We make motors and drives for robot builders. One of them needs an AC servo motor with a holding brake and an absolute encoder for a robot joint, both for new arms and as a spare.

1. Output: 1.3 kW, 8.34 N m continuous at 1500 rpm, 23.3 N m peak, 3000 rpm at most. The robot's drive is three-phase, 200 V, and gives 14 A, or 40 A for peaks.
2. The brake holds at least 18 N m with the power off and releases on 24 V ±10 %. It parks the arm; stopping from speed is for emergencies.
3. The encoder reads 20 bits a turn and keeps count of turns while the robot is off. The robot supplies 5 V, a 3.6 V battery and an RS-485 pair.
4. Mounting: 130 mm square flange, 110 h7 pilot no higher than 6 mm, four M8 screws (8.8, 16 mm washers) on a 145 mm circle. A stuck motor must come off without levers.
5. Shaft end: 22 h6, 33 mm long, tip 44 mm ahead of the mounting face, 6 × 6 × 25 key, M5 centre thread.
6. The shaft carries 686 N across at the key's middle, 28.5 mm ahead of the face, and 343 N towards the motor. Bearing life: 20,000 h at 1500 rpm.
7. Room: 210 mm behind the face, 115 mm above the axis on the plug side, 130 mm wide. Mass: 10 kg at most.
8. The harness plugs in from above: four-pin power plug (size 18-10), two-pin M12 for the brake, ten-pin for the encoder.
9. Air up to 40 °C, IP67 with plugs fitted, gear oil at the shaft.
10. 12,000 a year, at a factory cost of €250 or less, tooling apart.

We wind, press, machine, grind and assemble ourselves. Regular suppliers cover sheet metal, welding, gears, mouldings, rubber, forgings, extrusions, castings of all kinds, sintered and cold-headed parts, springs, electronics, plating and paint.

# The design

**What fills the 210 mm**

The flange, shaft end and plugs are fixed, so the freedom lies in the length behind the face. A rotor, two bearings, a brake and an encoder must share 210 mm, and torque sets the largest share.

I take a rotor 84.6 mm across and a stack of 50 mm. The shear in the air gap is T/(2πr²L): 8.34/(2π × 0.0423² × 0.05) = 15 kPa continuous and 41 kPa at peak, reasonable for strong magnets. A 70 mm rotor would have less inertia, but at equal shear it needs (84.6/70)² × 50 = 73 mm of stack. That makes the motor 212 mm long, over the limit. Ferrite magnets are cheaper, but with about a third of the flux they would need some 100 mm more stack. So the magnets are NdFeB and I accept the inertia.

The winding has twelve teeth with one coil each. Overlapping coils would need perhaps 25 mm of end turns at each end; these need 12. The front bearing reaches into the front end turns, and the rear bearing's boss sits inside the ring-shaped board that joins the coils.

**Turns, current and smoothness**

Each coil has 40 turns of 0.95 mm wire. A phase has two parallel branches, so 14 A is 7 A in each wire. A coil holds about 6.3 m, or 0.21 Ω hot, and the copper loses 12 × 7² × 0.21 = 123 W. If 14 A gives 8.34 N m, the line voltage induced at 3000 rpm is √3 × 8.34 × 314/(3 × 14) = 108 V, well inside a 200 V drive, though the winding's own drop at 40 A must still be added. The current for rated and peak torque is my estimate until a bench confirms it.

Ten poles against twelve teeth make the cogging repeat every 6°. I split the magnets into two rows 3° apart, so that the two ripples oppose each other. The rotor sheet's key tab lies 1.5° off a pole; turning half the stack over gives the offset from one die. At 3000 rpm a 13.9 g magnet pulls outward with 0.0139 × 0.040 × 314² = 55 N, which a 0.2 mm glass-fibre band carries at 18 MPa, of the several hundred it can bear. The running gap is 0.5 mm.

**A housing that grips a hot stator**

Mass rules out iron: the aluminium housing weighs about 1.6 kg, and grey iron would add some 2.7 kg to a motor I put at 9 kg.

At 12,000 a year the flange, rear bracket, covers and lid are A380 die castings, machined only at seats, joints and holes. The cost aim settles the frame. A die-cast frame needs an expensive die and about 1.6 mm of draft a side over its 62.5 mm, all to be bored away. An extruded 6063-T6 profile has its fins and screw lugs from a cheap die and is sawn to length.

The frame is shrunk on the stator with 0.2 mm of interference, 0.16 at the least. Aluminium outgrows steel by 0.0014 mm a kelvin on this diameter, so the grip lasts to about 135 °C. Shrinking swells the frame, so its two registers are cut afterwards, true to the stator's bore. The rear one is 120.5 mm, so that it cleans up.

Under each M8 washer the flange stays solid. A screw at 17 kN on about 135 mm² presses with 126 MPa, against roughly 160 at which A380 yields. Four M4 threads on the same circle take jacking screws for a stuck pilot.

**The shaft's load path**

The bearing centres are 76.5 mm apart and the load hangs 42 mm ahead of the front one. The front bearing carries 686 × 118.5/76.5 = 1063 N, the rear 377 N. A 6206 in front, rated 19.5 kN, sees an equivalent load near 1.26 kN with the thrust: (19.5/1.26)³ million turns, or about 40,000 h at 1500 rpm. The thrust passes from a circlip on the shaft through this bearing to a bevelled circlip in the flange, which also takes up the play. The rear 6204 floats against a wave washer, so the shaft can grow.

The shaft is C45, ground on journals and seal tracks. Peak torque twists the output keyway's section, 18.5 mm across, with 19 MPa. The 686 N bend it with at most 14 MPa, at the keyway's end; even tripled by the notch, that is far below C45's fatigue strength of about 250.

**A brake that tolerates its supply**

A permanent-magnet brake has no play, but it releases only within a window of current. Between cold at 26.4 V and 120 °C at 21.6 V the current varies by 1.7 to 1. I choose springs and a coil.

Six springs give 820 N on a disc with two faces at a mean radius of 36 mm. At a friction of 0.35 that is 820 × 2 × 0.036 × 0.35 = 20.7 N m, and about 20 with worn linings. Ground spacers set the gap to 0.12 ± 0.03 mm. I estimate a pull of 1050 N at twice that gap, hot and at low voltage, and release up to 0.30 mm; both need testing.

The linings' friction can reach 0.45, which makes 26.6 N m. The hub's key then carries 26.6/0.0085 = 3130 N on 7 × 2.4 mm of flank, or 186 MPa, and the shaft there sees 49 MPa in torsion. C45 yields above 300, but the hub's sintered grade isn't named yet and must be chosen for the 186.

**An encoder set by gauge**

A magnetic sensor is cheaper, but 20 bits beside a brake magnet is a poor bet. I use a reflecting glass disc, with a small ring magnet for counting turns. The disc's hub slides on the shaft and is set to height from the brake cover's face, so the tolerances of shaft and housing stay out of the 1.5 mm sensor gap. Two dowels place the board. I expect it to reach about 90 °C. A JST PH connector is rated for only 85, so the leads end in a seven-way Molex PicoBlade, which is rated for 105 °C and takes less room on the board. The temperature must still be measured.

Under the board two Hall latches, a quarter turn apart, read the ring magnet, which is magnetised through its thickness. Taken as a long strip of 0.35 T ferrite, it gives (0.35/π) × (atan(1.5/1.5) − atan(1.5/3)) = 0.036 T at 1.5 mm, or 36 mT against the 5 at which they switch. The brake's stray field there must be measured. A controller, to be fed by the robot or the battery, counts the turns, and a line driver sends them with the angle over the RS-485 pair.

**Sealing, leads and assembly**

O-rings close the four housing joints, squeezed from 1.5 to 1.15 mm, and gaskets close the three plug seats. The shaft has an FKM lip seal facing the oil; at 3000 rpm its lip runs at 4.7 m/s. The brake cover's screws lie inside its O-ring, so they get sealing washers.

Three 1.5 mm² leads drop from the power receptacle to a keyed plug on the connection board. The earth lead has its own screw on bare metal. The phase, brake and encoder leads have a bow or loop, so each plug goes in while its housing is held off.

The rotor goes into the flange first, then the stator in its frame is lowered over it on a fixture. The bracket follows, the brake is built up in place with the shaft down, and the cover and encoder close the rear. The shaft seal, output key and nameplate go on last. The encoder can be reached by removing four screws, but a new one must learn the rotor's zero.

**Check against the brief**

- Torque, power and speed from 14 and 40 A: to be tested; the induced 108 V leaves room under 200 V.
- Brake, 18 N m: met by calculation, about 20 N m with worn linings, if the springs are at most 9 % weak, a limit that their drawing must still state. Release at 21.6 V and wear of the disc's square: to be tested.
- Encoder, 20 bits: to be tested. Turn count and RS-485: open until the board's circuit and its controller's program are worked out; the chips that count and send are on the board, but not yet the regulator that makes their 3.3 V from the robot's 5 V, nor the change-over to the battery.
- Flange, shaft end and plugs: met, at 130 mm square, 21.987 to 22 mm by 33, and three receptacles on top. Pilot: 109.965 to 110 mm meets h7, but its 6 mm height can come out at 6.1, so it must be drawn at 5.8. Removal: met, by four jacking threads.
- Shaft loads and 20,000 h: met by calculation, about 40,000 h; grease life to be tested.
- Room: met, with 189 mm behind the face, 104.5 above the axis and 130 wide.
- Mass, 10 kg: estimated at 9, to be weighed.
- 40 °C, IP67 and oil: to be tested, the shaft seal above all. The encoder's connector meets the 40 °C by my estimate, at 90 °C against its 105; the photodiode array's rating must still be fixed.
- Volume: the processes suit 12,000 a year. Cost: not costed, so the €250 isn't shown until every piece is priced; the extruded frame, the single rotor die and one insulator mould for both ends serve it.

Some weak spots stay open until the robot builder answers. The linings may wear by only 0.15 mm in all, so emergency stops are rationed: their number must be worked out from the arm's inertia. The braked shaft rocks about 0.5° in the disc's square; may the arm? The winding has no temperature sensor, so the drive must work out its heat; does theirs? With battery and supply both off, nothing in the design keeps the turn count, so the battery must be changed with the robot on but its emergency stop pressed, which leaves the encoder its 5 V.

design.py (build123d, millimetres) builds the pieces and their assembly, and ends with product, the parts list, where each made piece names the folder of its shop programs. Its other words: bodies: what moves as one, the first standing still; joins: how the copies of a body hold; joints: a tree, each at 0 in the pose drawn; after: joints that move first; stops: copies that meet at the end of a range; springs: their two ends; cables: drawn only; order: each copy with the way it comes from, and how far; show: about six seconds of the product at work; stands: false if it is held, hung or bolted down; mounted: what a wall, door or bench holds; part_of: the larger machine; in_place: wound, tied or threaded where it sits; yearly: how many are made in a year; spec: the ratings, loads, sizes and flows of such a product; drives: what moves each axis; tolerances: datums, sizes and fits that matter, by piece. Part 1 of 3:

FILE: design.py
"""AC servo motor, 1.3 kW, 8.34 N m at 1500 rpm, with holding brake and absolute encoder.

Round pieces are drawn with z along the shaft toward the rear and y up; angles are as seen from the rear.
Names that end in _Y are distances behind the mounting face.
"""
from functools import cache
from math import cos, radians, sin, tan

from build123d import *


# Castings and screws
STOCK = 0.5  # left on cast faces that are machined
DRAFT, CORE_DRAFT, BLOCK_DRAFT = 1.5, 3, 1
CLEAR = {3: 3.4, 4: 4.5, 6: 6.6}
PITCH = {3: 0.5, 4: 0.7, 5: 0.8, 6: 1.0, 12: 1.0}
M3_DEPTH = 7.5
LEAD_IN = 0.4

# Housing joints: a spigot and a face O-ring each
BODY_R, BORE_D, COVER_BORE_D, SPIGOT_PLAY, SPIGOT_H = 64.5, 120, 118, 0.06, 3
BRACKET_SPIGOT_H = 2  # it stays 1.5 clear of the stator's yoke
REAR_REGISTER_D = BORE_D + 0.5  # wider than the frame's bore swells on the stator
CORD, GROOVE_W, GROOVE_DEPTH = 1.5, 2, 1.15
FRAME_ORING, COVER_ORING, ENCODER_ORING = 122, COVER_BORE_D + 1, 71
GASKET_T, GASKET_FITTED = 1.0, 0.8

# Front flange: the 130 mm servo flange, pilot 110 h7, four holes on a 145 circle
FLANGE, FLANGE_T, FLANGE_CORNER = 130, 12, 21
AXIS_Z = FLANGE / 2
PILOT_D, PILOT_H, PILOT_BAND = 109.98, 6, [-0.015, 0.02]
MOUNT_R, MOUNT_D, MOUNT_ANGLE, JACK_ANGLE, JACK_RIM_D = 72.5, 9, 45, 53, 5
RECESS_R, RECESS_FLOOR, NOSE_R, WEB_T = 50, 2, 33, 3.5
FRONT_RIBS = (36, 144, 270)
FLOOR_STEP, FLOOR_STEP_AT, FLOOR_STEP_ANGLE = 0.3, (32, 7), 27  # the lower part of the recess's floor stands a little higher
BOLT_R, BOLT_ANGLE, POCKET_W, POCKET_DEPTH = 67.5, 30, 12.5, 6.5
SPOT_FACE_D, SPOT_FACE_DEPTH = 17, 0.3  # for M8 bolts with washers, on solid corners
FLANGE_RIM, FLANGE_FLOOR, CORE_PIN_D, CORE_PIN_R, CORE_PIN_ANGLES = 2, 6, 3.2, 66.3, (39, 51)
SCALLOP_R, SCALLOP_DEPTH = 11, 0.9
NOSE_SLOTS, NOSE_SLOT_R, BOSS_RIBS, SPIGOT_IN_R = 10, 26.8, 6, 58.4

# Bearings and seals as bore, outside, width
FRONT_BEARING, FRONT_BEARING_Y = (30, 62, 16), 5.5
REAR_BEARING, REAR_BEARING_Y = (20, 47, 14), 83
SHAFT_SEAL, SHAFT_SEAL_Y = (30, 45, 5), -1.8  # its back stays 0.8 clear of the shaft's circlip
DUST_SEAL = (15, 24, 5)
FRONT_SEAT_D, REAR_SEAT_D, SEAL_LIP_D, FRONT_BOSS_END = 62.01, 47.02, 42, 25.5
CLIP_Y, CLIP_T, CLIP_D, CLIP_BEVEL = FRONT_BEARING_Y + FRONT_BEARING[2], 2, 64.8, 15  # a bevelled circlip wedges the outer ring on its shoulder
CLIP_GROOVE_D, CLIP_GROOVE_Y = 66, CLIP_Y - 0.2
SHAFT_CLIP_D, SHAFT_CLIP_W, SHAFT_CLIP_T = 28.6, 1.6, 1.5  # DIN 471, ahead of the inner ring: it takes the rearward thrust
WAVE_ROOM, WAVE_T, WAVES = 2, 0.5, 4

# Frame
FRAME_Y, FRAME_L, FRAME_TAP = 17.5, 62.5, 12
LUG_IN, LUG_OUT, LUG_ROOT, LUG_CHAMFER = 27.5, 39, 50, 1.2
FIN_T, FIN_GAP, DEEP_GROOVE, SHALLOW_GROOVE = 1.7, 2.7, 7, 1.8
STACK_STOP_D, STATOR_KEYWAY, KEYWAY_ANGLE = 118, (4.4, 0.9), 240  # a shoulder and a keyway for the stator
NAMEPLATE, NAMEPLATE_Y = (25, 37, 0.15), 30

# Rear bracket and terminal block
BRACKET_Y, BRACKET_L, BRACKET_END_R = FRAME_Y + FRAME_L, 36, 63.3
THICK_EAR, THIN_EAR = 10, 4
BLOCK_W, BLOCK_L, BLOCK_H, BLOCK_BLEND = 47, 32, 72.5, 1.5
PEDESTAL_W, PEDESTAL_H, POWER_Z, POWER_HOLES, POWER_WELL_D = 35.5, 82.5, 18, 27, 30
DUCT_W, DUCT_H = 22, 73
BLOCK_POCKET = ((13.3, 62.4), (20.6, 60.4), (20.6, 69.7), (13.3, 69.7))
WALL_Z = REAR_BEARING_Y + REAR_BEARING[2] + WAVE_ROOM - BRACKET_Y
BRAKE_Z, BRAKE_PILOT_H, REGISTER_DEPTH = WALL_Z + WEB_T, 2, SPIGOT_H + 0.5
EARTH_R, EARTH_ANGLE, EARTH_BOSS_H, EARTH_THREAD, BRAKE_BOSS_H = 52.5, 120, 1, 7.5, 3.5

# Brake cover and its terminal box
COVER_Y, COVER_L, COVER_R, COVER_SHOULDER, COVER_RIM = BRACKET_Y + BRACKET_L, 33, 59, 25, 4
COLUMN_R, COLUMN_ANGLES, COLUMN_SEAT, COLUMN_TAP = 55.5, (0, 140, 250), 3.8, 10  # its screws; their spacing clocks it
SEAL_WASHER, LOCK_WASHER, TERMINAL_T = (4.5, 7, 1), (4.3, 8, 0.5), 0.8
COVER_LUGS = ((-50.3, 43, 14), (57.8, 27.5, 22))  # corner, length
SIDE_PAD_R, SIDE_PAD_ANGLES, SIDE_PAD_L = 63, (148, 175), 22
BOX_W, BOX_L, BOX_H, BOX_WELL = 45, 22, 70.7, (33, 15)
LID_L, LID_T, LID_BOSS, LID_HOLES = 21, 3.5, 2, (38.6, 14.6)
GUIDE_RIBS = ((28.5, 2.6, 16), (34.5, 4.4, 9))  # place, width, length
GUIDE_H = 59.5
RING_IN_D, RING_OUT_D, RING_H, DUST_LIP_D = 65, 69.95, 2.5, 19

# Stator: 12 teeth of 40 turns; with the magnets at 100 C, 14 A give 8.34 N m and 40 A give 23.3
STACK_Y, SHEETS, SHEET_T = FRONT_BOSS_END + 1, 100, 0.5  # the packs are stacked to height, within half a sheet
STACK = SHEETS * SHEET_T
SHRINK_FIT = 0.2  # the frame loses 0.0014 of it a kelvin; at its least, 0.16, it grips up to 135 C
TEETH, STATOR_D, STATOR_BORE, STATOR_TAB = 12, BORE_D + SHRINK_FIT, 85.6, (4, 0.6)
TOOTH_W, TOOTH_TIP, TOOTH_ROOT, SLOT_MOUTH, TIP_T = 11, 44.5, 53.5, 3.2, 1
TOOTH_R, HALF_SLOT = (TOOTH_TIP + TOOTH_ROOT) / 2, 180 / TEETH
PEGS, PEG_R, PEG_HOLE = 3, 56.5, 2.6
LINER_T, LINER_CUFF = 0.25, 2.5  # together the creepage from wire to core
SADDLE_H, CHEEK_T, CHEEK_H, CHEEK_DRAFT, INSULATOR_R = LINER_CUFF + 1.5, 1.5, 12, 0.6, 58
NEEDLE_WAY, WIRE_D, COIL_END = 2.4, 0.95, (2, 6.5)
BOARD_T, STAR_BOARD_R, STAR_BOARD_Y = 1.6, (32, 55), STACK_Y + STACK + CHEEK_H + LINER_T
COIL_HOLE, COIL_END_H, PHASE_HOLE = 1.3, 1, 1.6
SHIELD_ROOM, SHIELD_T, FENCE_H = COIL_END_H + 0.3, 1.1, 5

# Phase connector, lying on the connection board; lengths run along its way in
PHASES, PHASE_PITCH, PHASE_R, PHASE_ANGLE = "UVW", 5.08, 40.5, -15
PHASE_HEADER, PHASE_PINS, PHASE_PLUG_IN, PHASE_PLUG_OUT = (15.8, 14, 7), -11, 8, 8  # pins: behind its mouth

# Rotor: 10 poles in two rows, 3 degrees apart
POLES, SKEW, CORE_D, CORE_BORE = 10, 1.5, 76.2, 32
MAGNET_T, MAGNET_EDGE, MAGNET_ARC, BAND_T = 4, 1.6, 33, 0.2
NIB_W, NIB_H, TAB_W, TAB_R = 1.8, 0.6, 5.9, 13.7

# Brake: springs of 820 N hold 20.7 N m at a friction of 0.35
# At 120 C and 21.6 V the coil pulls 1050 N across twice the new gap, and lifts the armature up to a gap of 0.3
BRAKE_Y, BRAKE_D, BRAKE_BORE, BRAKE_L = BRACKET_Y + BRAKE_Z, 96, 22, 22
BRAKE_SEAT_D, COIL_GROOVE, BRAKE_BACK = BRAKE_D + 0.2, (25, 38), 6
BRAKE_R, MOUNT_SCREWS, PLATE_SCREWS, SPRING_ANGLE, BRAKE_TAP, MOUNT_GRIP = 43, 45, 105, 15, 8.5, 14  # the mounting screws end inside their bosses, over the phase leads
BRAKE_LEAD_Z, BRAKE_LEAD_D = 14, 4
AIR_GAP, ARMATURE_T, PLATE_T, PLATE_BORE = 0.12, 5.7, 3.8, 33
DISC_D, CARRIER_T, LINING_W, LINING_T = 78, 2.5, 6, 0.8
DISC_T = CARRIER_T + 2 * LINING_T
SPACER_D, SPACER_BORE, SPACER_L, NOTCH_W = 7, 4.2, AIR_GAP + ARMATURE_T + DISC_T, 7.3
SPRING_D, SPRING_WIRE, SPRING_FITTED, SPRING_FREE, SPRING_POCKET = 7, 1.4, 16, 20.3, 7.5
HUB_AF, HUB_CORNER, HUB_BORE, HUB_L, HUB_Y = 25, 4.5, 17, 14, 126
HUB_NOSE, HUB_TAPER, HUB_LAND = 2.5, 36, 0.2  # both ends narrow by 2 a side
SQUARE_PLAY, SQUARE_CORNER, SQUARE_LEAD_IN = 0.08, 4, 0.5  # the braked shaft rocks 0.5 degrees in the square
ARMATURE_Y = BRAKE_Y + BRAKE_L + AIR_GAP
DISC_Y = ARMATURE_Y + ARMATURE_T
PLATE_Y = DISC_Y + DISC_T

# Encoder: a reflecting disc under a sensor with its own lamp, which bears 0.5 in its gap and 0.3 across its track
ENCODER_Y, ENCODER_D, ENCODER_H, ENCODER_WALL, ENCODER_BORE = COVER_Y + COVER_L, 64.7, 13, 2, 47.6
ENCODER_R, POST_ANGLE, TRACK_R, GATE_FLAT = 27, 90, 18, 0.6
SENSOR_H, SENSOR_GAP, CODE_DISC, CODE_MAGNET_T = 2, 1.5, (16, 46, 1), 1.5
CODE_DISC_Z = ENCODER_H - SENSOR_H - SENSOR_GAP - CODE_DISC[2]
CODE_HUB_Z, CODE_HUB_L, CODE_HUB_BORE, CODE_COLLAR_D = 2, 9, 10, 22
CODE_HUB_D = CODE_DISC[0] - 0.2  # room to centre the disc by its tracks
HUB_SLIDE, HUB_FLAT, SET_SCREWS, SET_SCREW_L = 1.5, (5, 0.5), (90, 180), 5  # the hub slides to set the gap; a screw on the shaft's flat clocks it
SET_SCREW_Z = (CODE_HUB_Z + CODE_DISC_Z) / 2
DOWEL_D, DOWEL_L, DOWEL_DEPTH, DOWEL_ANGLES = 3, 22, 6.5, (0, 120)  # they place the sensor's board from the brake cover
DOWEL_SEAT, DOWEL_DRILL, DOWEL_HOLE, DOWEL_SLOT = 2.99, 2.8, 3.05, 1
ENCODER_BOARD_D, BOARD_EYE, BOARD_HOLE, HEADER_AT, HEADER_WAYS, HEADER_PITCH = 64, 9, 3.2, (-14, 14), 7, 1.25
TURN_SENSOR, TURN_SENSOR_R, TURN_SENSOR_ANGLES = (2.4, 2.9, 1.1), (CODE_DISC[0] + CODE_COLLAR_D) / 4, (135, 225)  # over the ring magnet, a quarter turn apart
CONTROLLER, CONTROLLER_AT, LINE_DRIVER, LINE_DRIVER_AT = (9, 9, 1.4), (10, -10), (5, 6, 1.75), (12, 10)
CAP_L, CAP_R, CAP_WALL, CAP_EAR_R, CAP_EAR_T, CAP_BORE = 40, 37.3, 2.5, 43, 4, 70.05

# Seat of the encoder's receptacle
SOCKET_X, SOCKET_Z, SOCKET_H, SOCKET_W, SOCKET_HOLES, SOCKET_WELL_D, SOCKET_TAP = -16.5, 27, 42.7, 23, 17, 14, 5.5

# Shaft: end 22 h6 with a DIN 6885 key. Each step is a diameter and where it ends
TIP_Y, COLLAR_Y, SHAFT_END_BAND = -44, -11, [-0.003, 0.01]
SHAFT_STEPS = [
    (21.99, COLLAR_Y),
    (29.9, FRONT_BEARING_Y - 1),  # seal track
    (30.01, CLIP_Y),  # front journal
    (37, STACK_Y),
    (CORE_BORE + 0.05, STACK_Y + STACK),
    (26, REAR_BEARING_Y),
    (20.01, REAR_BEARING_Y + REAR_BEARING[2] + 1),  # rear journal
    (19.8, HUB_Y),
    (HUB_BORE - 0.01, HUB_Y + HUB_L + 3),
    (DUST_SEAL[0], ENCODER_Y + CODE_HUB_Z - HUB_SLIDE),
    (CODE_HUB_BORE - 0.01, ENCODER_Y + CODE_HUB_Z + CODE_HUB_L - 0.5),
]
SHAFT_END_Y, SHAFT_LEAD_IN = SHAFT_STEPS[-1][1], 0.4
HUB_CLIP_D, HUB_CLIP_W, HUB_CLIP_T = 16.2, 1.1, 1
OUTPUT_KEY, HUB_KEY = (6, 25, -28.5, 7.5), (5, 12, HUB_Y + HUB_L / 2, 5.5)  # width, length, middle, floor
CORE_KEYWAY = (6, STACK + 9, STACK_Y + STACK / 2 + 1.5, 13.5)
KEY_GRIP = 0.02  # keyways P9
TIP_TAP, CENTRE_RIM, END_CENTRE = 12, 0.7, (2, 4.25, 5)  # DIN 332: drill, rim, depth

FROM_FRONT = Rot(180, 0, 0)
ON_FLOOR = (Align.CENTER, Align.CENTER, Align.MIN)


def polar(r, angle):
    return r * cos(radians(angle)), r * sin(radians(angle))


def turned(point, angle):
    c, s = polar(1, angle)
    return point[0] * c - point[1] * s, point[0] * s + point[1] * c


def columns(outward=0.0):
    return [polar(COLUMN_R + outward, angle) for angle in COLUMN_ANGLES]


def dowels():
    return [polar(ENCODER_R, angle) for angle in DOWEL_ANGLES]


def clip_flank(r):
    """The y of the bevel that circlip and groove share."""
    return CLIP_Y + CLIP_T - (r - FRONT_SEAT_D / 2) * tan(radians(CLIP_BEVEL))


def outline(points, plane=Plane.XY):
    """A polygon; a third number rounds that corner."""
    area = sum(a[0] * b[1] - b[0] * a[1] for a, b in zip(points, points[1:] + points[:1]))
    with BuildSketch(plane) as sketch:
        Polygon(*[p[:2] for p in (points if area > 0 else points[::-1])], align=None)
        for x, y, *radius in points:
            if radius:
                fillet(sketch.vertices().sort_by_distance((x, y, 0))[0], radius[0])
    return sketch.sketch


def half_section(points):
    """An outline of (radius, z) to revolve."""
    return outline(points, Plane.XZ)


def ring(inner_d, outer_d, z0, z1):
    return half_section([(inner_d / 2, z0), (outer_d / 2, z0), (outer_d / 2, z1), (inner_d / 2, z1)])


def oring_groove(bore, face, way):
    middle = bore + CORD
    return ring(middle - GROOVE_W, middle + GROOVE_W, face, face + way * GROOVE_DEPTH)


def top_plane(height, z, x=0):
    """A seat that looks up."""
    return Plane((x, height, z), x_dir=(1, 0, 0), z_dir=(0, 1, 0))


def drill_depth(size, depth):
    return depth + 2 * PITCH[size]


def tapped(size, depth):
    """Radius, thread radius, thread depth and drilled depth of a blind tapped hole."""
    return (size - PITCH[size]) / 2, size / 2, depth, drill_depth(size, depth)


def lug(side, groove=0.0, grow=0.0):
    """One of the two lugs on top of the housing; side -1 carries a bolt."""
    top, inner, outer = FLANGE / 2, LUG_IN - grow, LUG_OUT + grow
    points = [(inner, LUG_ROOT), (inner, top, 0.5)]
    for k in range(2 if groove else 0):
        x = LUG_IN + FIN_T + k * (FIN_T + FIN_GAP)
        points += [(x, top, 0.5), (x, top - groove, 1), (x + FIN_GAP, top - groove, 1), (x + FIN_GAP, top, 0.5)]
    points += [(outer, top, 0.5 + LUG_CHAMFER), (outer, LUG_ROOT)]
    return [(side * x, *rest) for x, *rest in points]


def cast_lugs(side, z, grow=0.0):
    """Four solid lugs, a quarter turn apart, that end the frame's finned ones."""
    with BuildSketch(Plane.XY.offset(z)) as sketch:
        with PolarLocations(0, 4):
            add(outline([(x, max(y, LUG_ROOT + 3.5) if abs(x) < BOLT_R / 2 else y, *r) for x, y, *r in lug(side, grow=grow)]))
    return sketch.sketch


def block_face(width, height):
    """The front of a terminal block, at the parting of its die."""
    half = width / 2 + 0.2
    return outline([(-half, 52), (half, 52), (half, height, 1.5), (-half, height, 1.5)], Plane.XY.offset(-STOCK))


# ---------------------------------------------------------------- housing

@cache
def bolt_pockets():
    """The pockets for the front screws' heads, open to the flange's edge."""
    x, y = polar(BOLT_R, BOLT_ANGLE)
    with BuildPart() as pockets:
        with BuildSketch(Plane.XY.offset(-2 * STOCK)):
            with PolarLocations(0, 4):
                with Locations((x + 8, y)):
                    SlotCenterToCenter(16, POCKET_W + 0.1)
        extrude(amount=POCKET_DEPTH + 2 * STOCK, taper=CORE_DRAFT)
    return pockets.part


@cache
def flange_coring():
    """Pockets in the back of the plate, the blind lugs and the nose, which keep the walls even."""
    with BuildPart() as pockets:
        with BuildSketch(Plane.XY.offset(FLANGE_T)) as plate:  # small cores, which leave the plate solid under the mounting bolts' washers
            with PolarLocations(0, 4):
                Rectangle(2 * LUG_IN - 0.8, FLANGE - 2 * FLANGE_RIM)
            Circle(BODY_R + 0.2, mode=Mode.SUBTRACT)
            fillet(plate.vertices(), 0.8)
            for angle in CORE_PIN_ANGLES:
                with PolarLocations(CORE_PIN_R, 4, angle):
                    Circle(CORE_PIN_D / 2)
            for angle in (JACK_ANGLE, 90 - JACK_ANGLE):
                with PolarLocations(MOUNT_R, 4, angle):
                    Circle(JACK_RIM_D / 2)
        extrude(amount=FLANGE_FLOOR - FLANGE_T, taper=CORE_DRAFT)
        with Locations((0, 0, WEB_T)):
            with PolarLocations(BOLT_R, 4, 90 - BOLT_ANGLE):
                Cone(3, 3.6, FRAME_Y + STOCK - WEB_T, align=ON_FLOOR)
        with BuildSketch(Plane.XY.offset(FRONT_BEARING_Y + STOCK)):
            with PolarLocations(NOSE_SLOT_R, NOSE_SLOTS):
                SlotCenterToCenter(8.5, 4.6, rotation=90)
        extrude(amount=WEB_T - PILOT_H - FRONT_BEARING_Y - STOCK, taper=CORE_DRAFT)
        fillet(pockets.edges().group_by(Axis.Z)[0], 1)
    return pockets.part


@cache
def flange_casting():
    web, seam, end = RECESS_FLOOR + WEB_T, FRAME_Y + STOCK, FRAME_Y + SPIGOT_H
    seal_r, seat_r, pilot_r, spigot_r = SHAFT_SEAL[1] / 2, FRONT_BEARING[1] / 2, PILOT_D / 2, BORE_D / 2
    lip_front, lip_rear = SHAFT_SEAL_Y + SHAFT_SEAL[2] - STOCK, FRONT_BEARING_Y + STOCK
    with BuildPart() as casting:
        with BuildSketch(Plane.XY.offset(-STOCK)):
            RectangleRounded(FLANGE, FLANGE, FLANGE_CORNER)
        extrude(amount=FLANGE_T + STOCK, taper=DRAFT)
        for side in (1, -1):
            extrude(cast_lugs(side, -STOCK, 0.45), amount=seam + STOCK, taper=DRAFT)
        Cylinder(spigot_r, 2 * end, mode=Mode.SUBTRACT)
        revolve(half_section([
            (seal_r - 0.4, -PILOT_H), (NOSE_R, -PILOT_H, 0.6), (NOSE_R + 0.5, RECESS_FLOOR, 2.5),
            (RECESS_R - 0.6, RECESS_FLOOR, 2), (RECESS_R, -PILOT_H, 0.4), (pilot_r + 0.4, -PILOT_H), (pilot_r + 0.7, -STOCK),
            (BODY_R, -STOCK), (BODY_R, FLANGE_T), (BODY_R - 0.2, seam), (spigot_r + 0.6, seam), (spigot_r + 0.4, end),
            (SPIGOT_IN_R, end), (SPIGOT_IN_R - 0.6, web, 1), (seat_r + 5.5, web, 2), (seat_r + 4.7, FRONT_BOSS_END, 0.8),
            (seat_r - 0.3, FRONT_BOSS_END), (seat_r - 1.05, lip_rear, 0.8), (SEAL_LIP_D / 2 - 0.3, lip_rear),
            (SEAL_LIP_D / 2 - 0.5, lip_front), (seal_r - 0.9, lip_front)]), Axis.Z)
        with BuildSketch(Plane.XY.offset(RECESS_FLOOR - FLOOR_STEP)):
            x, y = FLOOR_STEP_AT
            edge = [(side * u, y + (u - x) * tan(radians(FLOOR_STEP_ANGLE))) for side, u in ((-1, BODY_R), (1, 0), (1, BODY_R))]
            add(outline([*edge, (BODY_R, -BODY_R), (-BODY_R, -BODY_R)]))
            Circle(RECESS_R + 1, mode=Mode.INTERSECT)
            Circle(NOSE_R - 1, mode=Mode.SUBTRACT)
        extrude(amount=2 * FLOOR_STEP)
        flank = [(4, RECESS_FLOOR + 0.5), (4, RECESS_FLOOR + 0.1), (2.3, RECESS_FLOOR - 0.1, 1), (1.7, RECESS_FLOOR - 2.5, 1)]
        rib = outline(flank + [(-x, *rest) for x, *rest in flank[::-1]], Plane.YZ.offset(NOSE_R - 2))
        for angle in FRONT_RIBS:  # ribs in the front recess
            extrude(rib.rotate(Axis.Z, angle), amount=RECESS_R - NOSE_R + 4)
        with Locations((0, 0, web)):  # the wall is hollowed a little beside each mounting bolt
            with PolarLocations(SPIGOT_IN_R + SCALLOP_DEPTH - SCALLOP_R, 4, MOUNT_ANGLE):
                Cone(SCALLOP_R - 0.25, SCALLOP_R, end - web, align=ON_FLOOR, mode=Mode.SUBTRACT)
        with BuildSketch(Plane.XY.offset(web - 0.5)):  # ribs round the bearing boss
            with PolarLocations(seat_r + 2.5, BOSS_RIBS):
                Rectangle(spigot_r - seat_r - 2, WEB_T, align=(Align.MIN, Align.CENTER))
        extrude(amount=6.5, taper=CORE_DRAFT)
        add(bolt_pockets(), mode=Mode.SUBTRACT)
        add(flange_coring(), mode=Mode.SUBTRACT)
        with Locations((0, 0, -STOCK)):  # cored leads for the drills
            with PolarLocations(MOUNT_R, 4, MOUNT_ANGLE):
                Cone(3.85, 4.35, FLANGE_T + STOCK, align=ON_FLOOR, mode=Mode.SUBTRACT)
        with Locations((0, 0, POCKET_DEPTH)):
            with PolarLocations(BOLT_R, 4, BOLT_ANGLE):
                Cone(2.4, 3.0, seam - POCKET_DEPTH, align=ON_FLOOR, mode=Mode.SUBTRACT)
    return casting.part


def spigot_cut(face, way, bore=BORE_D, height=SPIGOT_H):
    """What the lathe takes off a joint face and the spigot on it; way is where the spigot points."""
    r, end = (bore - SPIGOT_PLAY) / 2, face + way * height
    return half_section([(95, face), (r, face), (r, end - way * LEAD_IN), (r - 2 * LEAD_IN, end + way * LEAD_IN), (95, end + way * LEAD_IN)])


def make_front_flange():
    seal_r, seat_r, pilot_r, seal_end = SHAFT_SEAL[1] / 2, FRONT_SEAT_D / 2, PILOT_D / 2, SHAFT_SEAL_Y + SHAFT_SEAL[2]
    with BuildPart() as flange:
        add(flange_casting())
        revolve(half_section([(95, 0), (pilot_r, 0), (pilot_r, 0.5 - PILOT_H), (pilot_r - 1, -0.5 - PILOT_H), (95, -0.5 - PILOT_H)]), Axis.Z, mode=Mode.SUBTRACT)
        revolve(spigot_cut(FRAME_Y, 1), Axis.Z, mode=Mode.SUBTRACT)
        revolve(half_section([
            (0, -PILOT_H), (seal_r + 0.5, -PILOT_H), (seal_r, 0.5 - PILOT_H), (seal_r, seal_end), (SEAL_LIP_D / 2, seal_end),
            (SEAL_LIP_D / 2, FRONT_BEARING_Y), (seat_r, FRONT_BEARING_Y), (seat_r, FRONT_BOSS_END - 0.5),
            (seat_r + 0.5, FRONT_BOSS_END), (0, FRONT_BOSS_END)]), Axis.Z, mode=Mode.SUBTRACT)
        mouth, floor = seat_r - 1, CLIP_GROOVE_D / 2
        revolve(half_section([(mouth, CLIP_GROOVE_Y), (floor, CLIP_GROOVE_Y), (floor, clip_flank(floor)), (mouth, clip_flank(mouth))]), Axis.Z, mode=Mode.SUBTRACT)
        revolve(oring_groove(FRAME_ORING, FRAME_Y, -1), Axis.Z, mode=Mode.SUBTRACT)
        with PolarLocations(MOUNT_R, 4, MOUNT_ANGLE):
            Hole(MOUNT_D / 2)
            with Locations((0, 0, FLANGE_T - SPOT_FACE_DEPTH)):
                Cylinder(SPOT_FACE_D / 2, FRAME_Y, align=ON_FLOOR, mode=Mode.SUBTRACT)
        with PolarLocations(MOUNT_R, 4, JACK_ANGLE):  # M4, to jack the motor off its seat
            with Locations(FROM_FRONT):
                CounterSinkHole(2, JACK_RIM_D / 2, FLANGE_FLOOR + 2, 90)
        with PolarLocations(BOLT_R, 4, BOLT_ANGLE):
            Hole(CLEAR[6] / 2)
    return flange.part


@cache
def frame_section():
    """The outside of the extruded profile."""
    with BuildSketch() as section:
        Circle(BODY_R)
        with PolarLocations(0, 4):
            add(outline(lug(-1, SHALLOW_GROOVE)))
            add(outline(lug(1, DEEP_GROOVE)))
        roots = [v for v in section.vertices() if abs(Vector(v).length - BODY_R) < 1e-4 and min(abs(v.X), abs(v.Y)) > 1
                 and any(abs(abs(c) - x) < 1e-4 for c in (v.X, v.Y) for x in (LUG_IN, LUG_OUT))]
        fillet(roots, 1)
    return section.sketch


def keyed_round(diameter, width, height):
    """A circle with a key that stands height above the frame's bore."""
    with BuildSketch() as section:
        Circle(diameter / 2)
        with PolarLocations(BORE_D / 2 + height, 1, KEYWAY_ANGLE):
            RectangleRounded(5, width, 0.3, align=(Align.MAX, Align.CENTER))
    return section.sketch


def make_frame():
    """Shrinking swells it, so its two registers are cut afterwards, true to the stator's bore."""
    r, land, stop = BORE_D / 2, STACK_STOP_D / 2, STACK_Y - FRAME_Y
    rear_r, register = REAR_REGISTER_D / 2, FRAME_L - BRACKET_SPIGOT_H
    with BuildPart() as frame:
        extrude(frame_section(), amount=FRAME_L)
        extrude(keyed_round(STACK_STOP_D, *STATOR_KEYWAY), amount=FRAME_L, mode=Mode.SUBTRACT)
        revolve(half_section([(land - 1, 0), (r + 0.3, 0), (r, 0.3), (r, REGISTER_DEPTH), (land - 1, REGISTER_DEPTH)]), Axis.Z, mode=Mode.SUBTRACT)
        revolve(half_section([
            (land - 1, stop), (r, stop), (r, register - LEAD_IN), (rear_r, register), (rear_r, FRAME_L - 0.3),
            (rear_r + 0.3, FRAME_L), (land - 1, FRAME_L)]), Axis.Z, mode=Mode.SUBTRACT)
        with PolarLocations(BOLT_R, 4, BOLT_ANGLE):  # screw ports, tapped M6 from both ends
            with Locations(FROM_FRONT, (0, 0, FRAME_L)):
                CounterBoreHole(2.5, 3, FRAME_TAP, FRAME_L)
    return frame.part


@cache
def power_well():
    """The room under the power receptacle; its front half opens to the winding."""
    top, floor, bottom = PEDESTAL_H + 2, BODY_R - 1, 52
    with BuildPart() as well:
        with BuildSketch(top_plane(top, POWER_Z)):
            Circle(POWER_WELL_D / 2)
        extrude(amount=bottom - top, taper=2)
        extrude(outline([(bottom, POWER_Z - 0.6), (floor, POWER_Z), (floor, BRACKET_L), (bottom, BRACKET_L)], Plane.YZ), amount=POWER_WELL_D, both=True, mode=Mode.SUBTRACT)
        for side in (1, -1):
            ledge = [(DUCT_W / 2 - 0.7, bottom), (POWER_WELL_D, bottom), (POWER_WELL_D, DUCT_H), (DUCT_W / 2, DUCT_H)]
            extrude(outline([(side * x, y) for x, y in ledge]), amount=BRACKET_L, mode=Mode.SUBTRACT)
    return well.part


@cache
def bracket_casting():
    r, end, seat_r, boss_end = BORE_D / 2, BRACKET_L + STOCK, REAR_BEARING[1] / 2, REAR_BEARING_Y - BRACKET_Y - 1
    pad, rim, front_r, rear_r = BRAKE_Z + STOCK, BRAKE_Z + BRAKE_PILOT_H, REAR_REGISTER_D / 2, COVER_BORE_D / 2
    with BuildPart() as casting:
        extrude(cast_lugs(-1, -STOCK), amount=THICK_EAR + STOCK, taper=DRAFT)
        extrude(cast_lugs(1, -STOCK), amount=THIN_EAR + STOCK, taper=2 * DRAFT)
        extrude(block_face(BLOCK_W, BLOCK_H), amount=BLOCK_L + STOCK, taper=BLOCK_DRAFT)
        extrude(block_face(PEDESTAL_W, PEDESTAL_H + 1.1), amount=end + STOCK, taper=BLOCK_DRAFT)
        for side in (1, -1):  # blends between pedestal and shoulders
            x = PEDESTAL_W / 2 + 0.2
            blend = [(x - 2, BLOCK_H - 2), (x + 2 * BLOCK_BLEND, BLOCK_H - 2), (x + 2 * BLOCK_BLEND, BLOCK_H - 0.1), (x, BLOCK_H, BLOCK_BLEND), (x - 0.1, BLOCK_H + 2 * BLOCK_BLEND), (x - 2, BLOCK_H + 2 * BLOCK_BLEND)]
            extrude(outline([(side * u, *rest) for u, *rest in blend], Plane.XY.offset(-STOCK)), amount=BLOCK_L + STOCK, taper=BLOCK_DRAFT)
        for side in (1, -1):  # the block is cored out from behind
            extrude(outline([(side * x, y, 1.8) for x, y in BLOCK_POCKET], Plane.XY.offset(end)), amount=WEB_T - STOCK - end, taper=1.8, mode=Mode.SUBTRACT)
        Cylinder(r + 1, 2 * end, mode=Mode.SUBTRACT)
        revolve(half_section([
            (SPIGOT_IN_R, -BRACKET_SPIGOT_H), (front_r + 0.4, -BRACKET_SPIGOT_H), (front_r + 0.6, -STOCK), (BODY_R, -STOCK), (BRACKET_END_R, end), (rear_r - 0.4, end),
            (rear_r - 1.1, BRAKE_Z, 1.5), (51.3, BRAKE_Z, 0.8), (51, rim, 0.5), (BRAKE_D / 2 - 0.3, rim), (BRAKE_D / 2 - 0.5, pad), (13.2, pad),
            (13, WALL_Z - STOCK), (seat_r - 1, WALL_Z - STOCK, 0.8), (seat_r - 0.3, boss_end), (seat_r + 4, boss_end, 0.8),
            (seat_r + 4.7, WALL_Z, 2), (SPIGOT_IN_R - 0.8, WALL_Z, 2)]), Axis.Z)
        with BuildSketch(Plane.XY.offset(WALL_Z + 0.5)):  # ribs
            with PolarLocations(seat_r + 2.5, BOSS_RIBS, SPRING_ANGLE):
                Rectangle(r - seat_r - 2.5, 3, align=(Align.MIN, Align.CENTER))
        extrude(amount=-3.5, taper=5)
        for radius, count, angle, height in ((EARTH_R, 1, EARTH_ANGLE, EARTH_BOSS_H + STOCK), (BRAKE_R, 3, MOUNT_SCREWS, BRAKE_BOSS_H)):
            with BuildSketch(Plane.XY.offset(WALL_Z + 0.5)):  # bosses for the earth screw and the brake's screws
                with PolarLocations(radius, count, angle):
                    Circle(4.6)
            extrude(amount=-height - 0.5, taper=5)
        with BuildSketch(Plane.XY.offset(BRAKE_Z - 0.5)):  # the earth screw's boss goes on behind the wall
            with PolarLocations(EARTH_R + 1.5, 1, EARTH_ANGLE):
                Circle(5.5)
        extrude(amount=EARTH_THREAD - EARTH_BOSS_H - WEB_T + 0.5, taper=5)
        with BuildSketch(Plane.XY.offset(BRAKE_Z - 0.5)):  # bosses for the brake cover's screws
            with Locations(*columns(0.3)):
                Circle(4.8)
        extrude(amount=BRACKET_L - REGISTER_DEPTH - BRAKE_Z + 1, taper=CORE_DRAFT)
        with Locations((0, 0, BRACKET_L - REGISTER_DEPTH + STOCK - COLUMN_TAP)):
            with Locations(*columns()):
                Cone(1.15, 1.55, COLUMN_TAP, align=ON_FLOOR, mode=Mode.SUBTRACT)
        with PolarLocations(BOLT_R, 4, BOLT_ANGLE):
            with Locations((0, 0, THICK_EAR)):  # room for the screw heads
                Cone(5.2, 5.65, end - THICK_EAR, align=ON_FLOOR, mode=Mode.SUBTRACT)
            with Locations((0, 0, -STOCK)):
                Cone(2.4, 3.0, THICK_EAR + STOCK, align=ON_FLOOR, mode=Mode.SUBTRACT)
        add(power_well(), mode=Mode.SUBTRACT)
    return casting.part


def make_rear_bracket():
    r, seat_r, boss_end, register = COVER_BORE_D / 2, REAR_SEAT_D / 2, REAR_BEARING_Y - BRACKET_Y - 1, BRACKET_L - REGISTER_DEPTH
    with BuildPart() as bracket:
        add(bracket_casting())
        revolve(spigot_cut(0, -1, REAR_REGISTER_D, BRACKET_SPIGOT_H), Axis.Z, mode=Mode.SUBTRACT)
        revolve(half_section([(0, boss_end), (seat_r + 0.5, boss_end), (seat_r, boss_end + 0.5), (seat_r, WALL_Z), (0, WALL_Z)]), Axis.Z, mode=Mode.SUBTRACT)
        revolve(half_section([
            (0, BRAKE_Z), (BRAKE_SEAT_D / 2, BRAKE_Z), (BRAKE_SEAT_D / 2, register), (r, register), (r, BRACKET_L - 0.3),
            (r + 0.3, BRACKET_L), (95, BRACKET_L), (95, BRACKET_L + 1), (0, BRACKET_L + 1)]), Axis.Z, mode=Mode.SUBTRACT)
        revolve(oring_groove(FRAME_ORING, 0, 1), Axis.Z, mode=Mode.SUBTRACT)
        with PolarLocations(BOLT_R, 4, BOLT_ANGLE):
            Hole(CLEAR[6] / 2)
        with PolarLocations(BRAKE_R, 3, MOUNT_SCREWS):
            Hole(2)
        with PolarLocations(EARTH_R, 1, EARTH_ANGLE):  # faced and left bare for the terminal
            Cylinder(5, WALL_Z - EARTH_BOSS_H, align=ON_FLOOR, mode=Mode.SUBTRACT)
            Hole(2)
        with Locations((0, 0, register)):
            with Locations(*columns()):
                CounterBoreHole(*tapped(4, COLUMN_TAP))
        with Locations(top_plane(PEDESTAL_H, POWER_Z)):
            Box(BLOCK_W, BLOCK_W, 3, align=ON_FLOOR, mode=Mode.SUBTRACT)
            with GridLocations(POWER_HOLES, POWER_HOLES, 2, 2):
                CounterBoreHole(*tapped(3, M3_DEPTH))
    return bracket.part


@cache
def box_well():
    """The room in the brake's terminal box."""
    with BuildPart() as well:
        with BuildSketch(top_plane(BOX_H + 2, BOX_L / 2)):
            RectangleRounded(*BOX_WELL, 4)
        extrude(amount=-24, taper=2.2)
    return well.part


@cache
def cover_room():
    """The room round the brake, less the bosses that stand in it."""
    wall = COVER_L - 4
    with BuildPart() as room:
        revolve(half_section([
            (0, -SPIGOT_H), (56.2, -SPIGOT_H), (55.1, COVER_SHOULDER - 1.6, 2), (49, wall, 2), (16.5, wall, 1), (16, wall - 2.5, 0.8),
            (DUST_LIP_D / 2 - 0.4, wall - 2.5), (DUST_LIP_D / 2 - 0.5, wall - 0.5), (0, wall - 0.5)]), Axis.Z)
        with Locations((0, 0, -SPIGOT_H)):
            with Locations(*columns()):
                Cone(5.8, 6.8, wall + SPIGOT_H + 1, align=ON_FLOOR, mode=Mode.SUBTRACT)
        with BuildSketch(Plane.XY.offset(wall + 0.5)):
            with PolarLocations(CAP_EAR_R, 4):
                Circle(3.8)
            with PolarLocations(ENCODER_R, 3, POST_ANGLE):
                Circle(3.8)
            with Locations(*dowels()):
                Circle(3.8)
        extrude(amount=-6.5, taper=4, mode=Mode.SUBTRACT)
    return room.part


@cache
def cover_casting():
    r, back, top, seal_r = COVER_BORE_D / 2, COVER_L + STOCK, COVER_L + RING_H, DUST_SEAL[1] / 2
    with BuildPart() as casting:
        revolve(half_section([
            (0, -SPIGOT_H), (r + 0.4, -SPIGOT_H), (r + 0.6, -STOCK), (BRACKET_END_R, -STOCK), (BRACKET_END_R - 0.2, COVER_RIM, 2),
            (COVER_R, COVER_RIM, 1), (COVER_R - 0.7, COVER_SHOULDER, 3), (49.5, back), (RING_OUT_D / 2 + 0.6, back), (RING_OUT_D / 2 + 0.4, top),
            (RING_IN_D / 2 - 0.4, top), (RING_IN_D / 2 - 0.6, back), (seal_r - 0.4, back), (seal_r - 0.8, COVER_L - 4.5), (0, COVER_L - 4.5)]), Axis.Z)
        for x, y, length in COVER_LUGS:
            extrude(outline([(x, y, 1.2), (x, y - 18), (0.7 * x, y - 18), (0.7 * x, y)], Plane.XY.offset(-STOCK)), amount=length + STOCK, taper=DRAFT)
        with BuildSketch(Plane.XY.offset(1)):  # blank pad for a side outlet
            add(outline([polar(r, a) for r, a in zip((50, 70, 70, 50), sorted(2 * SIDE_PAD_ANGLES))]))
            Circle(SIDE_PAD_R, mode=Mode.INTERSECT)
        extrude(amount=SIDE_PAD_L - 1, taper=BLOCK_DRAFT)
        extrude(block_face(BOX_W, BOX_H + 0.9), amount=BOX_L + STOCK, taper=BLOCK_DRAFT)
        for x, width, length in GUIDE_RIBS:  # they guide the robot's harness
            a, b = x - width / 2, x + width / 2
            extrude(outline([(a, 44), (b, 44), (b, GUIDE_H, 0.45 * width), (a, GUIDE_H, 0.45 * width)], Plane.XY.offset(-STOCK)), amount=length + STOCK, taper=DRAFT)
        add(cover_room(), mode=Mode.SUBTRACT)
        with Locations((0, 0, COLUMN_SEAT)):
            with Locations(*columns()):
                Cone(3.8, 4.6, back - COLUMN_SEAT, align=ON_FLOOR, mode=Mode.SUBTRACT)
        with Locations((0, 0, -SPIGOT_H)):
            with Locations(*columns()):
                Cone(1.6, 2.1, COLUMN_SEAT + SPIGOT_H, align=ON_FLOOR, mode=Mode.SUBTRACT)
        add(box_well(), mode=Mode.SUBTRACT)
    return casting.part


def make_brake_cover():
    top, seal_r, seal_floor, inner, outer = COVER_L + RING_H, DUST_SEAL[1] / 2, COVER_L - DUST_SEAL[2], RING_IN_D / 2, RING_OUT_D / 2
    with BuildPart() as cover:
        add(cover_casting())
        revolve(spigot_cut(0, -1, COVER_BORE_D), Axis.Z, mode=Mode.SUBTRACT)
        revolve(half_section([
            (0, 0), (DUST_LIP_D / 2, 0), (DUST_LIP_D / 2, seal_floor), (seal_r, seal_floor), (seal_r, COVER_L - LEAD_IN), (seal_r + LEAD_IN, COVER_L),
            (inner, COVER_L), (inner, top - LEAD_IN), (inner + LEAD_IN, top), (outer - LEAD_IN, top), (outer, top - LEAD_IN), (outer, COVER_L),
            (COVER_R, COVER_L), (COVER_R, top + 1), (0, top + 1)]), Axis.Z, mode=Mode.SUBTRACT)
        revolve(oring_groove(COVER_ORING, 0, 1), Axis.Z, mode=Mode.SUBTRACT)
        revolve(oring_groove(ENCODER_ORING, COVER_L, -1), Axis.Z, mode=Mode.SUBTRACT)
        with Locations(*columns()):
            Hole(CLEAR[4] / 2)
        with Locations((0, 0, COVER_L)):
            with PolarLocations(CAP_EAR_R, 4):
                CounterBoreHole(*tapped(3, M3_DEPTH))
            with PolarLocations(ENCODER_R, 3, POST_ANGLE):
                CounterBoreHole(*tapped(3, M3_DEPTH))
            with Locations(*dowels()):
                CounterBoreHole(DOWEL_DRILL / 2, DOWEL_SEAT / 2, DOWEL_DEPTH + 0.5, DOWEL_DEPTH + 1.5)
        with Locations(top_plane(BOX_H, BOX_L / 2)):
            Box(BOX_W + 4, BOX_L + 4, 3, align=ON_FLOOR, mode=Mode.SUBTRACT)
            with GridLocations(*LID_HOLES, 2, 2):
                CounterBoreHole(*tapped(3, M3_DEPTH))
    return cover.part


@cache
def lid_casting():
    with BuildPart() as casting:
        with BuildSketch():
            RectangleRounded(BOX_W, LID_L, 2)
        extrude(amount=LID_T, taper=CORE_DRAFT)
        with Locations((0, 0, LID_T)):
            Cone(9, 8.7, LID_BOSS, align=ON_FLOOR)
        Cone(5, 5.35, LID_T + LID_BOSS, align=ON_FLOOR, mode=Mode.SUBTRACT)
        with GridLocations(*LID_HOLES, 2, 2):
            Cone(CLEAR[3] / 2 - 0.05, CLEAR[3] / 2 + 0.1, LID_T, align=ON_FLOOR, mode=Mode.SUBTRACT)
    return casting.part


def make_terminal_lid():
    with BuildPart() as lid:
        add(lid_casting())
        Hole(6)  # M12 x 1 for the brake's receptacle
    return lid.part


@cache
def cap_room():
    inner = CAP_BORE / 2 - 0.4
    with BuildPart() as room:
        revolve(half_section([(0, -STOCK), (inner, -STOCK), (inner - 1.1, CAP_L - CAP_WALL, 2), (0, CAP_L - CAP_WALL)]), Axis.Z)
    return room.part


@cache
def cap_casting():
    seat = top_plane(SOCKET_H + STOCK, SOCKET_Z, SOCKET_X)
    with BuildPart() as casting:
        revolve(half_section([(0, -STOCK), (CAP_R + 2.3, -STOCK), (CAP_R + 2.1, CAP_EAR_T - 1, 0.8), (CAP_R, CAP_EAR_T - 1, 0.8), (CAP_R - 1, CAP_L, 4), (0, CAP_L)]), Axis.Z)
        with BuildSketch(Plane.XY.offset(-STOCK)):
            with PolarLocations(CAP_EAR_R - 3, 4):
                SlotCenterToCenter(6, 8.5)
        extrude(amount=CAP_EAR_T + STOCK, taper=CORE_DRAFT)
        with BuildSketch(seat.offset(-24)):
            RectangleRounded(SOCKET_W + 1, SOCKET_W + 1, 3.2)
        extrude(amount=24, taper=1.2)
        add(cap_room(), mode=Mode.SUBTRACT)
        with Locations(seat.offset(-22)):
            Cone(SOCKET_WELL_D / 2 - 0.85, SOCKET_WELL_D / 2, 22, rotation=(0, 0, 90), align=ON_FLOOR, mode=Mode.SUBTRACT)
    return casting.part


def make_encoder_cover():
    r = CAP_BORE / 2
    with BuildPart() as cap:
        add(cap_casting())
        revolve(half_section([(0, -1), (50, -1), (50, 0), (r + 0.3, 0), (r, 0.3), (r, RING_H + 0.5), (0, RING_H + 0.5)]), Axis.Z, mode=Mode.SUBTRACT)
        with PolarLocations(CAP_EAR_R, 4):
            Hole(CLEAR[3] / 2, CAP_EAR_T + 1)
        with Locations(top_plane(SOCKET_H, SOCKET_Z, SOCKET_X)):
            Box(SOCKET_W + 2, SOCKET_W + 2, 2, align=ON_FLOOR, mode=Mode.SUBTRACT)
            with GridLocations(SOCKET_HOLES, SOCKET_HOLES, 2, 2):
                CounterBoreHole(*tapped(3, SOCKET_TAP))
    return cap.part


# Gaskets as outside, corner radius, opening, its corner radius, screw pitches
POWER_GASKET = ((35, 35), 4, (POWER_WELL_D, POWER_WELL_D), POWER_WELL_D / 2, (POWER_HOLES, POWER_HOLES))
LID_GASKET = ((BOX_W, LID_L), 2, BOX_WELL, 4, LID_HOLES)
SOCKET_GASKET = ((SOCKET_W, SOCKET_W), 2.7, (SOCKET_WELL_D, SOCKET_WELL_D), SOCKET_WELL_D / 2, (SOCKET_HOLES, SOCKET_HOLES))
GASKET_HOLE = 3.2


def gasket(outside, corner, opening, opening_corner, holes):
    with BuildPart() as sheet:
        with BuildSketch():
            RectangleRounded(*outside, corner)
            if opening[0] == 2 * opening_corner:
                Circle(opening_corner, mode=Mode.SUBTRACT)
            else:
                RectangleRounded(*opening, opening_corner, mode=Mode.SUBTRACT)
            with GridLocations(*holes, 2, 2):
                Circle(GASKET_HOLE / 2, mode=Mode.SUBTRACT)
        extrude(amount=GASKET_T)
    return sheet.part


def make_power_gasket():
    return gasket(*POWER_GASKET)


def make_lid_gasket():
    return gasket(*LID_GASKET)


def make_encoder_gasket():
    return gasket(*SOCKET_GASKET)


# ---------------------------------------------------------------- stator

def slot_outline():
    """One slot, about the x axis, from inside the bore to the yoke."""
    r = STATOR_BORE / 2
    side = [(r - 1.5, -SLOT_MOUTH / 2), (r + TIP_T, -SLOT_MOUTH / 2, 0.3), (*turned((TOOTH_TIP, TOOTH_W / 2), -HALF_SLOT), 0.4),
            (*turned((TOOTH_ROOT, TOOTH_W / 2), -HALF_SLOT), 0.4)]
    return [*side, (TOOTH_ROOT / cos(radians(HALF_SLOT)), 0, 1), *[(x, -y, *radius) for x, y, *radius in side[::-1]]]


def make_stator_lamination():
    """Its tab clocks the stator in the frame; the shrink fit takes the torque."""
    with BuildPart() as sheet:
        with BuildSketch():
            add(keyed_round(STATOR_D, *STATOR_TAB))
            Circle(STATOR_BORE / 2, mode=Mode.SUBTRACT)
            with PolarLocations(0, TEETH, HALF_SLOT):
                add(outline(slot_outline()), mode=Mode.SUBTRACT)
            with PolarLocations(PEG_R, PEGS):  # for the stacking pins, then the insulators' pegs
                Circle(PEG_HOLE / 2, mode=Mode.SUBTRACT)
        extrude(amount=SHEET_T)
    return sheet.part


def make_slot_liner():
    """Aramid paper all round the slot; a cuff laps each end insulator."""
    with BuildPart() as liner:
        with BuildSketch():
            slot = add(outline(slot_outline()))
            offset(slot, -LINER_T, mode=Mode.SUBTRACT)
            Rectangle(2 * TOOTH_R, SLOT_MOUTH + 1, mode=Mode.SUBTRACT)
        extrude(amount=STACK + 2 * LINER_CUFF)
    return liner.part

def make_end_insulator():
    """A saddle and an inner cheek on each tooth, and a wall round them that carries the connection board."""
    half, corner = TOOTH_W / 2, SADDLE_H - LINER_CUFF
    cheek = [(TOOTH_TIP, half), (TOOTH_TIP - CHEEK_T, half + 3.5), (TOOTH_TIP - 4, half + 3.5)]
    saddle = outline([(-half, 0), (half, 0), (half, SADDLE_H, corner), (-half, SADDLE_H, corner)], Plane.YZ.offset(TOOTH_TIP - 0.5))
    with BuildPart() as insulator:
        with BuildSketch():
            Circle(INSULATOR_R)
            RegularPolygon(TOOTH_ROOT + 0.5, TEETH, major_radius=False, rotation=HALF_SLOT, mode=Mode.SUBTRACT)
        extrude(amount=CHEEK_T)
        with BuildSketch():
            RegularPolygon(TOOTH_ROOT + CHEEK_T, TEETH, major_radius=False, rotation=HALF_SLOT)
        extrude(amount=CHEEK_H, taper=CHEEK_DRAFT)
        with BuildSketch():
            RegularPolygon(TOOTH_ROOT, TEETH, major_radius=False, rotation=HALF_SLOT)
        extrude(amount=CHEEK_H, taper=-CHEEK_DRAFT, mode=Mode.SUBTRACT)
        with BuildSketch():
            with PolarLocations(0, TEETH):
                add(outline(cheek + [(x, -y) for x, y in cheek[::-1]]))
            Circle(TOOTH_TIP - CHEEK_T, mode=Mode.SUBTRACT)
        extrude(amount=CHEEK_H, taper=CHEEK_DRAFT)
        for k in range(TEETH):
            extrude(saddle.rotate(Axis.Z, k * 360 / TEETH), amount=TOOTH_ROOT - TOOTH_TIP + 1)
        with PolarLocations(PEG_R, PEGS):
            with Locations(FROM_FRONT):
                Cone(PEG_HOLE / 2 - 0.1, PEG_HOLE / 2 - 0.2, 2, align=ON_FLOOR)
    return insulator.part


def make_coil():
    """The turns round one tooth, and their two ends. Between two coils the winding needle's way stays free."""
    x, wide, long, corner = (TOOTH_ROOT - TOOTH_TIP) / 2 - LINER_T - 0.1, TOOTH_W + 2 * LINER_T, STACK + 2 * SADDLE_H, SADDLE_H - LINER_CUFF
    with BuildPart() as coil:
        for place in (-x, x):
            build = (TOOTH_R + place) * tan(radians(HALF_SLOT)) - NEEDLE_WAY / 2 / cos(radians(HALF_SLOT)) - wide / 2
            with BuildSketch(Plane.YZ.offset(place)):
                RectangleRounded(wide + 2 * build, long + 2 * build, corner + build)
        loft()
        with BuildSketch(Plane.YZ):
            RectangleRounded(wide, long, corner)
        extrude(amount=x + 1, both=True, mode=Mode.SUBTRACT)
        with Locations(*[(COIL_END[0], side * COIL_END[1], long / 2 + 3) for side in (1, -1)]):
            Cylinder(WIRE_D / 2, CHEEK_H - SADDLE_H - 3 + LINER_T + BOARD_T + COIL_END_H, align=ON_FLOOR)
    return coil.part


def phase_points(along):
    """The connector's three ways, so far ahead of its mouth."""
    return [turned((PHASE_R + k * PHASE_PITCH, along), PHASE_ANGLE) for k in (-1, 0, 1)]


def coil_ends():
    """Where the 24 coil ends meet the connection board, coil by coil."""
    return [turned((TOOTH_R + COIL_END[0], side * COIL_END[1]), k * 360 / TEETH) for k in range(TEETH) for side in (-1, 1)]


def make_connection_board(thickness=BOARD_T):
    with BuildPart() as board:
        with BuildSketch():
            Circle(STAR_BOARD_R[1])
            Circle(STAR_BOARD_R[0], mode=Mode.SUBTRACT)
            with Locations(*coil_ends()):
                Circle(COIL_HOLE / 2, mode=Mode.SUBTRACT)
            with Locations(*phase_points(PHASE_PINS)):
                Circle(PHASE_HOLE / 2, mode=Mode.SUBTRACT)
        extrude(amount=thickness)
    return board.part


def make_board_liner():
    """Aramid paper between the end turns and the connection board."""
    return make_connection_board(LINER_T)


def make_board_shield():
    """It covers the board's copper and the cut coil ends. The phase leads lie on it, and its fence keeps them off the bearing."""
    inner, outer, top = STAR_BOARD_R[0] - 0.15, STAR_BOARD_R[1], SHIELD_ROOM + SHIELD_T
    width, length, _ = PHASE_HEADER
    with BuildPart() as shield:
        revolve(half_section([
            (inner - 1.2, -BOARD_T), (inner - 0.2, -BOARD_T), (inner, 0), (inner + 0.1, SHIELD_ROOM), (outer - 2.1, SHIELD_ROOM, 0.4), (outer - 2, 0), (outer, 0),
            (outer - 0.1, top, 0.8), (inner, top, 0.4), (inner - 0.1, FENCE_H), (inner - 1, FENCE_H), (inner - 1.1, 0)]), Axis.Z)
        with BuildSketch():  # a window for the header, and for its plug's way in
            with PolarLocations(PHASE_R, 1, PHASE_ANGLE):
                with Locations((0, -length - 0.5)):
                    RectangleRounded(width + 0.6, length + PHASE_PLUG_IN + PHASE_PLUG_OUT + 1, 0.5, align=(Align.CENTER, Align.MIN))
        extrude(amount=top, taper=-1, mode=Mode.SUBTRACT)
    return shield.part


# ---------------------------------------------------------------- rotor

def shaft_profile(stocks=None):
    """(radius, z) from tip to rear end; each step has a lead-in on its outer corner. stocks: grinding stock, step by step."""
    points, start = [], TIP_Y
    sizes = [0] + [d for d, _ in SHAFT_STEPS] + [0]
    for k, (d, end) in enumerate(SHAFT_STEPS):
        stock = stocks[k] if stocks else 0
        for z, way, drop in ((start, 1, d - sizes[k]), (end, -1, d - sizes[k + 2])):
            if drop > 2 * SHAFT_LEAD_IN:
                points += [(d / 2 - SHAFT_LEAD_IN, z), (d / 2 + stock, z + way * (SHAFT_LEAD_IN + stock))][::way]
            else:
                points.append((d / 2 + stock, z + way * SHAFT_LEAD_IN * (drop > 0)))
        start = end
    return points


def make_shaft():
    with BuildPart() as shaft:
        revolve(half_section([(0, TIP_Y), *shaft_profile(), (0, SHAFT_END_Y)]), Axis.Z)
        revolve(ring(HUB_CLIP_D, HUB_BORE + 1, HUB_Y + HUB_L, HUB_Y + HUB_L + HUB_CLIP_W), Axis.Z, mode=Mode.SUBTRACT)
        revolve(ring(SHAFT_CLIP_D, FRONT_BEARING[0] + 1, FRONT_BEARING_Y - SHAFT_CLIP_W, FRONT_BEARING_Y), Axis.Z, mode=Mode.SUBTRACT)
        with Locations(top_plane(CODE_HUB_BORE / 2 - HUB_FLAT[1], ENCODER_Y + SET_SCREW_Z)):  # in line with the keys, and so with the rotor's poles
            Box(CODE_HUB_BORE, HUB_FLAT[0], 1, align=ON_FLOOR, mode=Mode.SUBTRACT)
        for width, length, middle, floor in (OUTPUT_KEY, CORE_KEYWAY, HUB_KEY):
            with BuildSketch(top_plane(floor, middle)):
                SlotOverall(length, width - KEY_GRIP, rotation=90)
            extrude(amount=10, mode=Mode.SUBTRACT)
        with Locations(Pos(0, 0, TIP_Y) * FROM_FRONT):  # centre holes, this one tapped M5
            CounterBoreHole(*tapped(5, TIP_TAP))
            CounterSinkHole(2.5, 2.5 + CENTRE_RIM, 2, 60)
        with Locations((0, 0, SHAFT_END_Y)):
            CounterSinkHole(END_CENTRE[0] / 2, END_CENTRE[1] / 2, END_CENTRE[2], 60)
    return shaft.part


def make_rotor_lamination():
    """Nibs place the magnets. The key tab lies 1.5 degrees off a pole, so a sheet turned over skews its row."""
    # It fits in the stator sheet's bore, but the press frees one piece a stroke: it has a die and strip of its own
    with BuildPart() as sheet:
        with BuildSketch():
            Circle(CORE_D / 2)
            with PolarLocations(CORE_D / 2, POLES, 90 + SKEW + 180 / POLES):
                Rectangle(2 * NIB_H, NIB_W)
            Circle(CORE_BORE / 2, mode=Mode.SUBTRACT)
            with Locations((0, TAB_R)):
                RectangleRounded(TAB_W, 5, 0.4, align=(Align.CENTER, Align.MIN))
        extrude(amount=SHEET_T)
    return sheet.part


def make_magnet():
    """Thin at the edges, for a nearly sinusoidal field."""
    r, half = CORE_D / 2, MAGNET_ARC / 2
    with BuildPart() as magnet:
        with BuildSketch():
            with BuildLine():
                inner = ThreePointArc(polar(r, -half), (r, 0), polar(r, half))
                crown = ThreePointArc(polar(r + MAGNET_EDGE, -half), (r + MAGNET_T, 0), polar(r + MAGNET_EDGE, half))
                Line(inner @ 0, crown @ 0)
                Line(inner @ 1, crown @ 1)
            make_face()
        extrude(amount=STACK / 2 - 0.2, dir=(0, 0, 1))
    return magnet.part


def plain_ring(inner_d, outer_d, length):
    with BuildPart() as part:
        revolve(ring(inner_d, outer_d, 0, length), Axis.Z)
    return part.part


def make_magnet_band():
    return plain_ring(CORE_D + 2 * MAGNET_T, CORE_D + 2 * (MAGNET_T + BAND_T), STACK)


def make_key(width, length):
    """DIN 6885 form A."""
    with BuildPart() as key:
        with BuildSketch():
            SlotOverall(length, width, rotation=90)
        extrude(amount=width)
    return key.part


# ---------------------------------------------------------------- brake

def make_brake_body():
    """Low-carbon steel: an inner and an outer pole with the coil's groove between."""
    inner, outer = BRAKE_BORE / 2, BRAKE_D / 2
    with BuildPart() as body:
        revolve(half_section([
            (inner, 0), (outer - 0.5, 0), (outer, 0.5), (outer, BRAKE_L), (COIL_GROOVE[1], BRAKE_L), (COIL_GROOVE[1], BRAKE_BACK),
            (COIL_GROOVE[0], BRAKE_BACK), (COIL_GROOVE[0], BRAKE_L), (inner, BRAKE_L)]), Axis.Z)
        with Locations((0, 0, BRAKE_L)):
            with PolarLocations(BRAKE_R, 6, SPRING_ANGLE):
                Hole(SPRING_POCKET / 2, SPRING_FITTED - AIR_GAP)
            with PolarLocations(BRAKE_R, 3, PLATE_SCREWS):
                CounterBoreHole(*tapped(4, BRAKE_TAP))
            with PolarLocations(BRAKE_R, 3, MOUNT_SCREWS):
                CounterBoreHole(CLEAR[4] / 2, SPRING_POCKET / 2, BRAKE_L - MOUNT_GRIP)
        with Locations(top_plane(BRAKE_D / 2, BRAKE_LEAD_Z)):  # the coil's leads leave here
            Hole(BRAKE_LEAD_D / 2, BRAKE_D / 2 - COIL_GROOVE[1] + 1)
    return body.part


def make_brake_coil():
    return plain_ring(2 * COIL_GROOVE[0] + 0.4, 2 * COIL_GROOVE[1] - 0.4, BRAKE_L - BRAKE_BACK - 0.6)


def make_armature():
    with BuildPart() as armature:
        with BuildSketch():
            Circle(BRAKE_D / 2)
            Circle(PLATE_BORE / 2, mode=Mode.SUBTRACT)
            with PolarLocations(BRAKE_R + 5, 3, PLATE_SCREWS):  # notches that slide on the spacers
                SlotCenterToCenter(10, NOTCH_W, mode=Mode.SUBTRACT)
        extrude(amount=ARMATURE_T)
    return armature.part
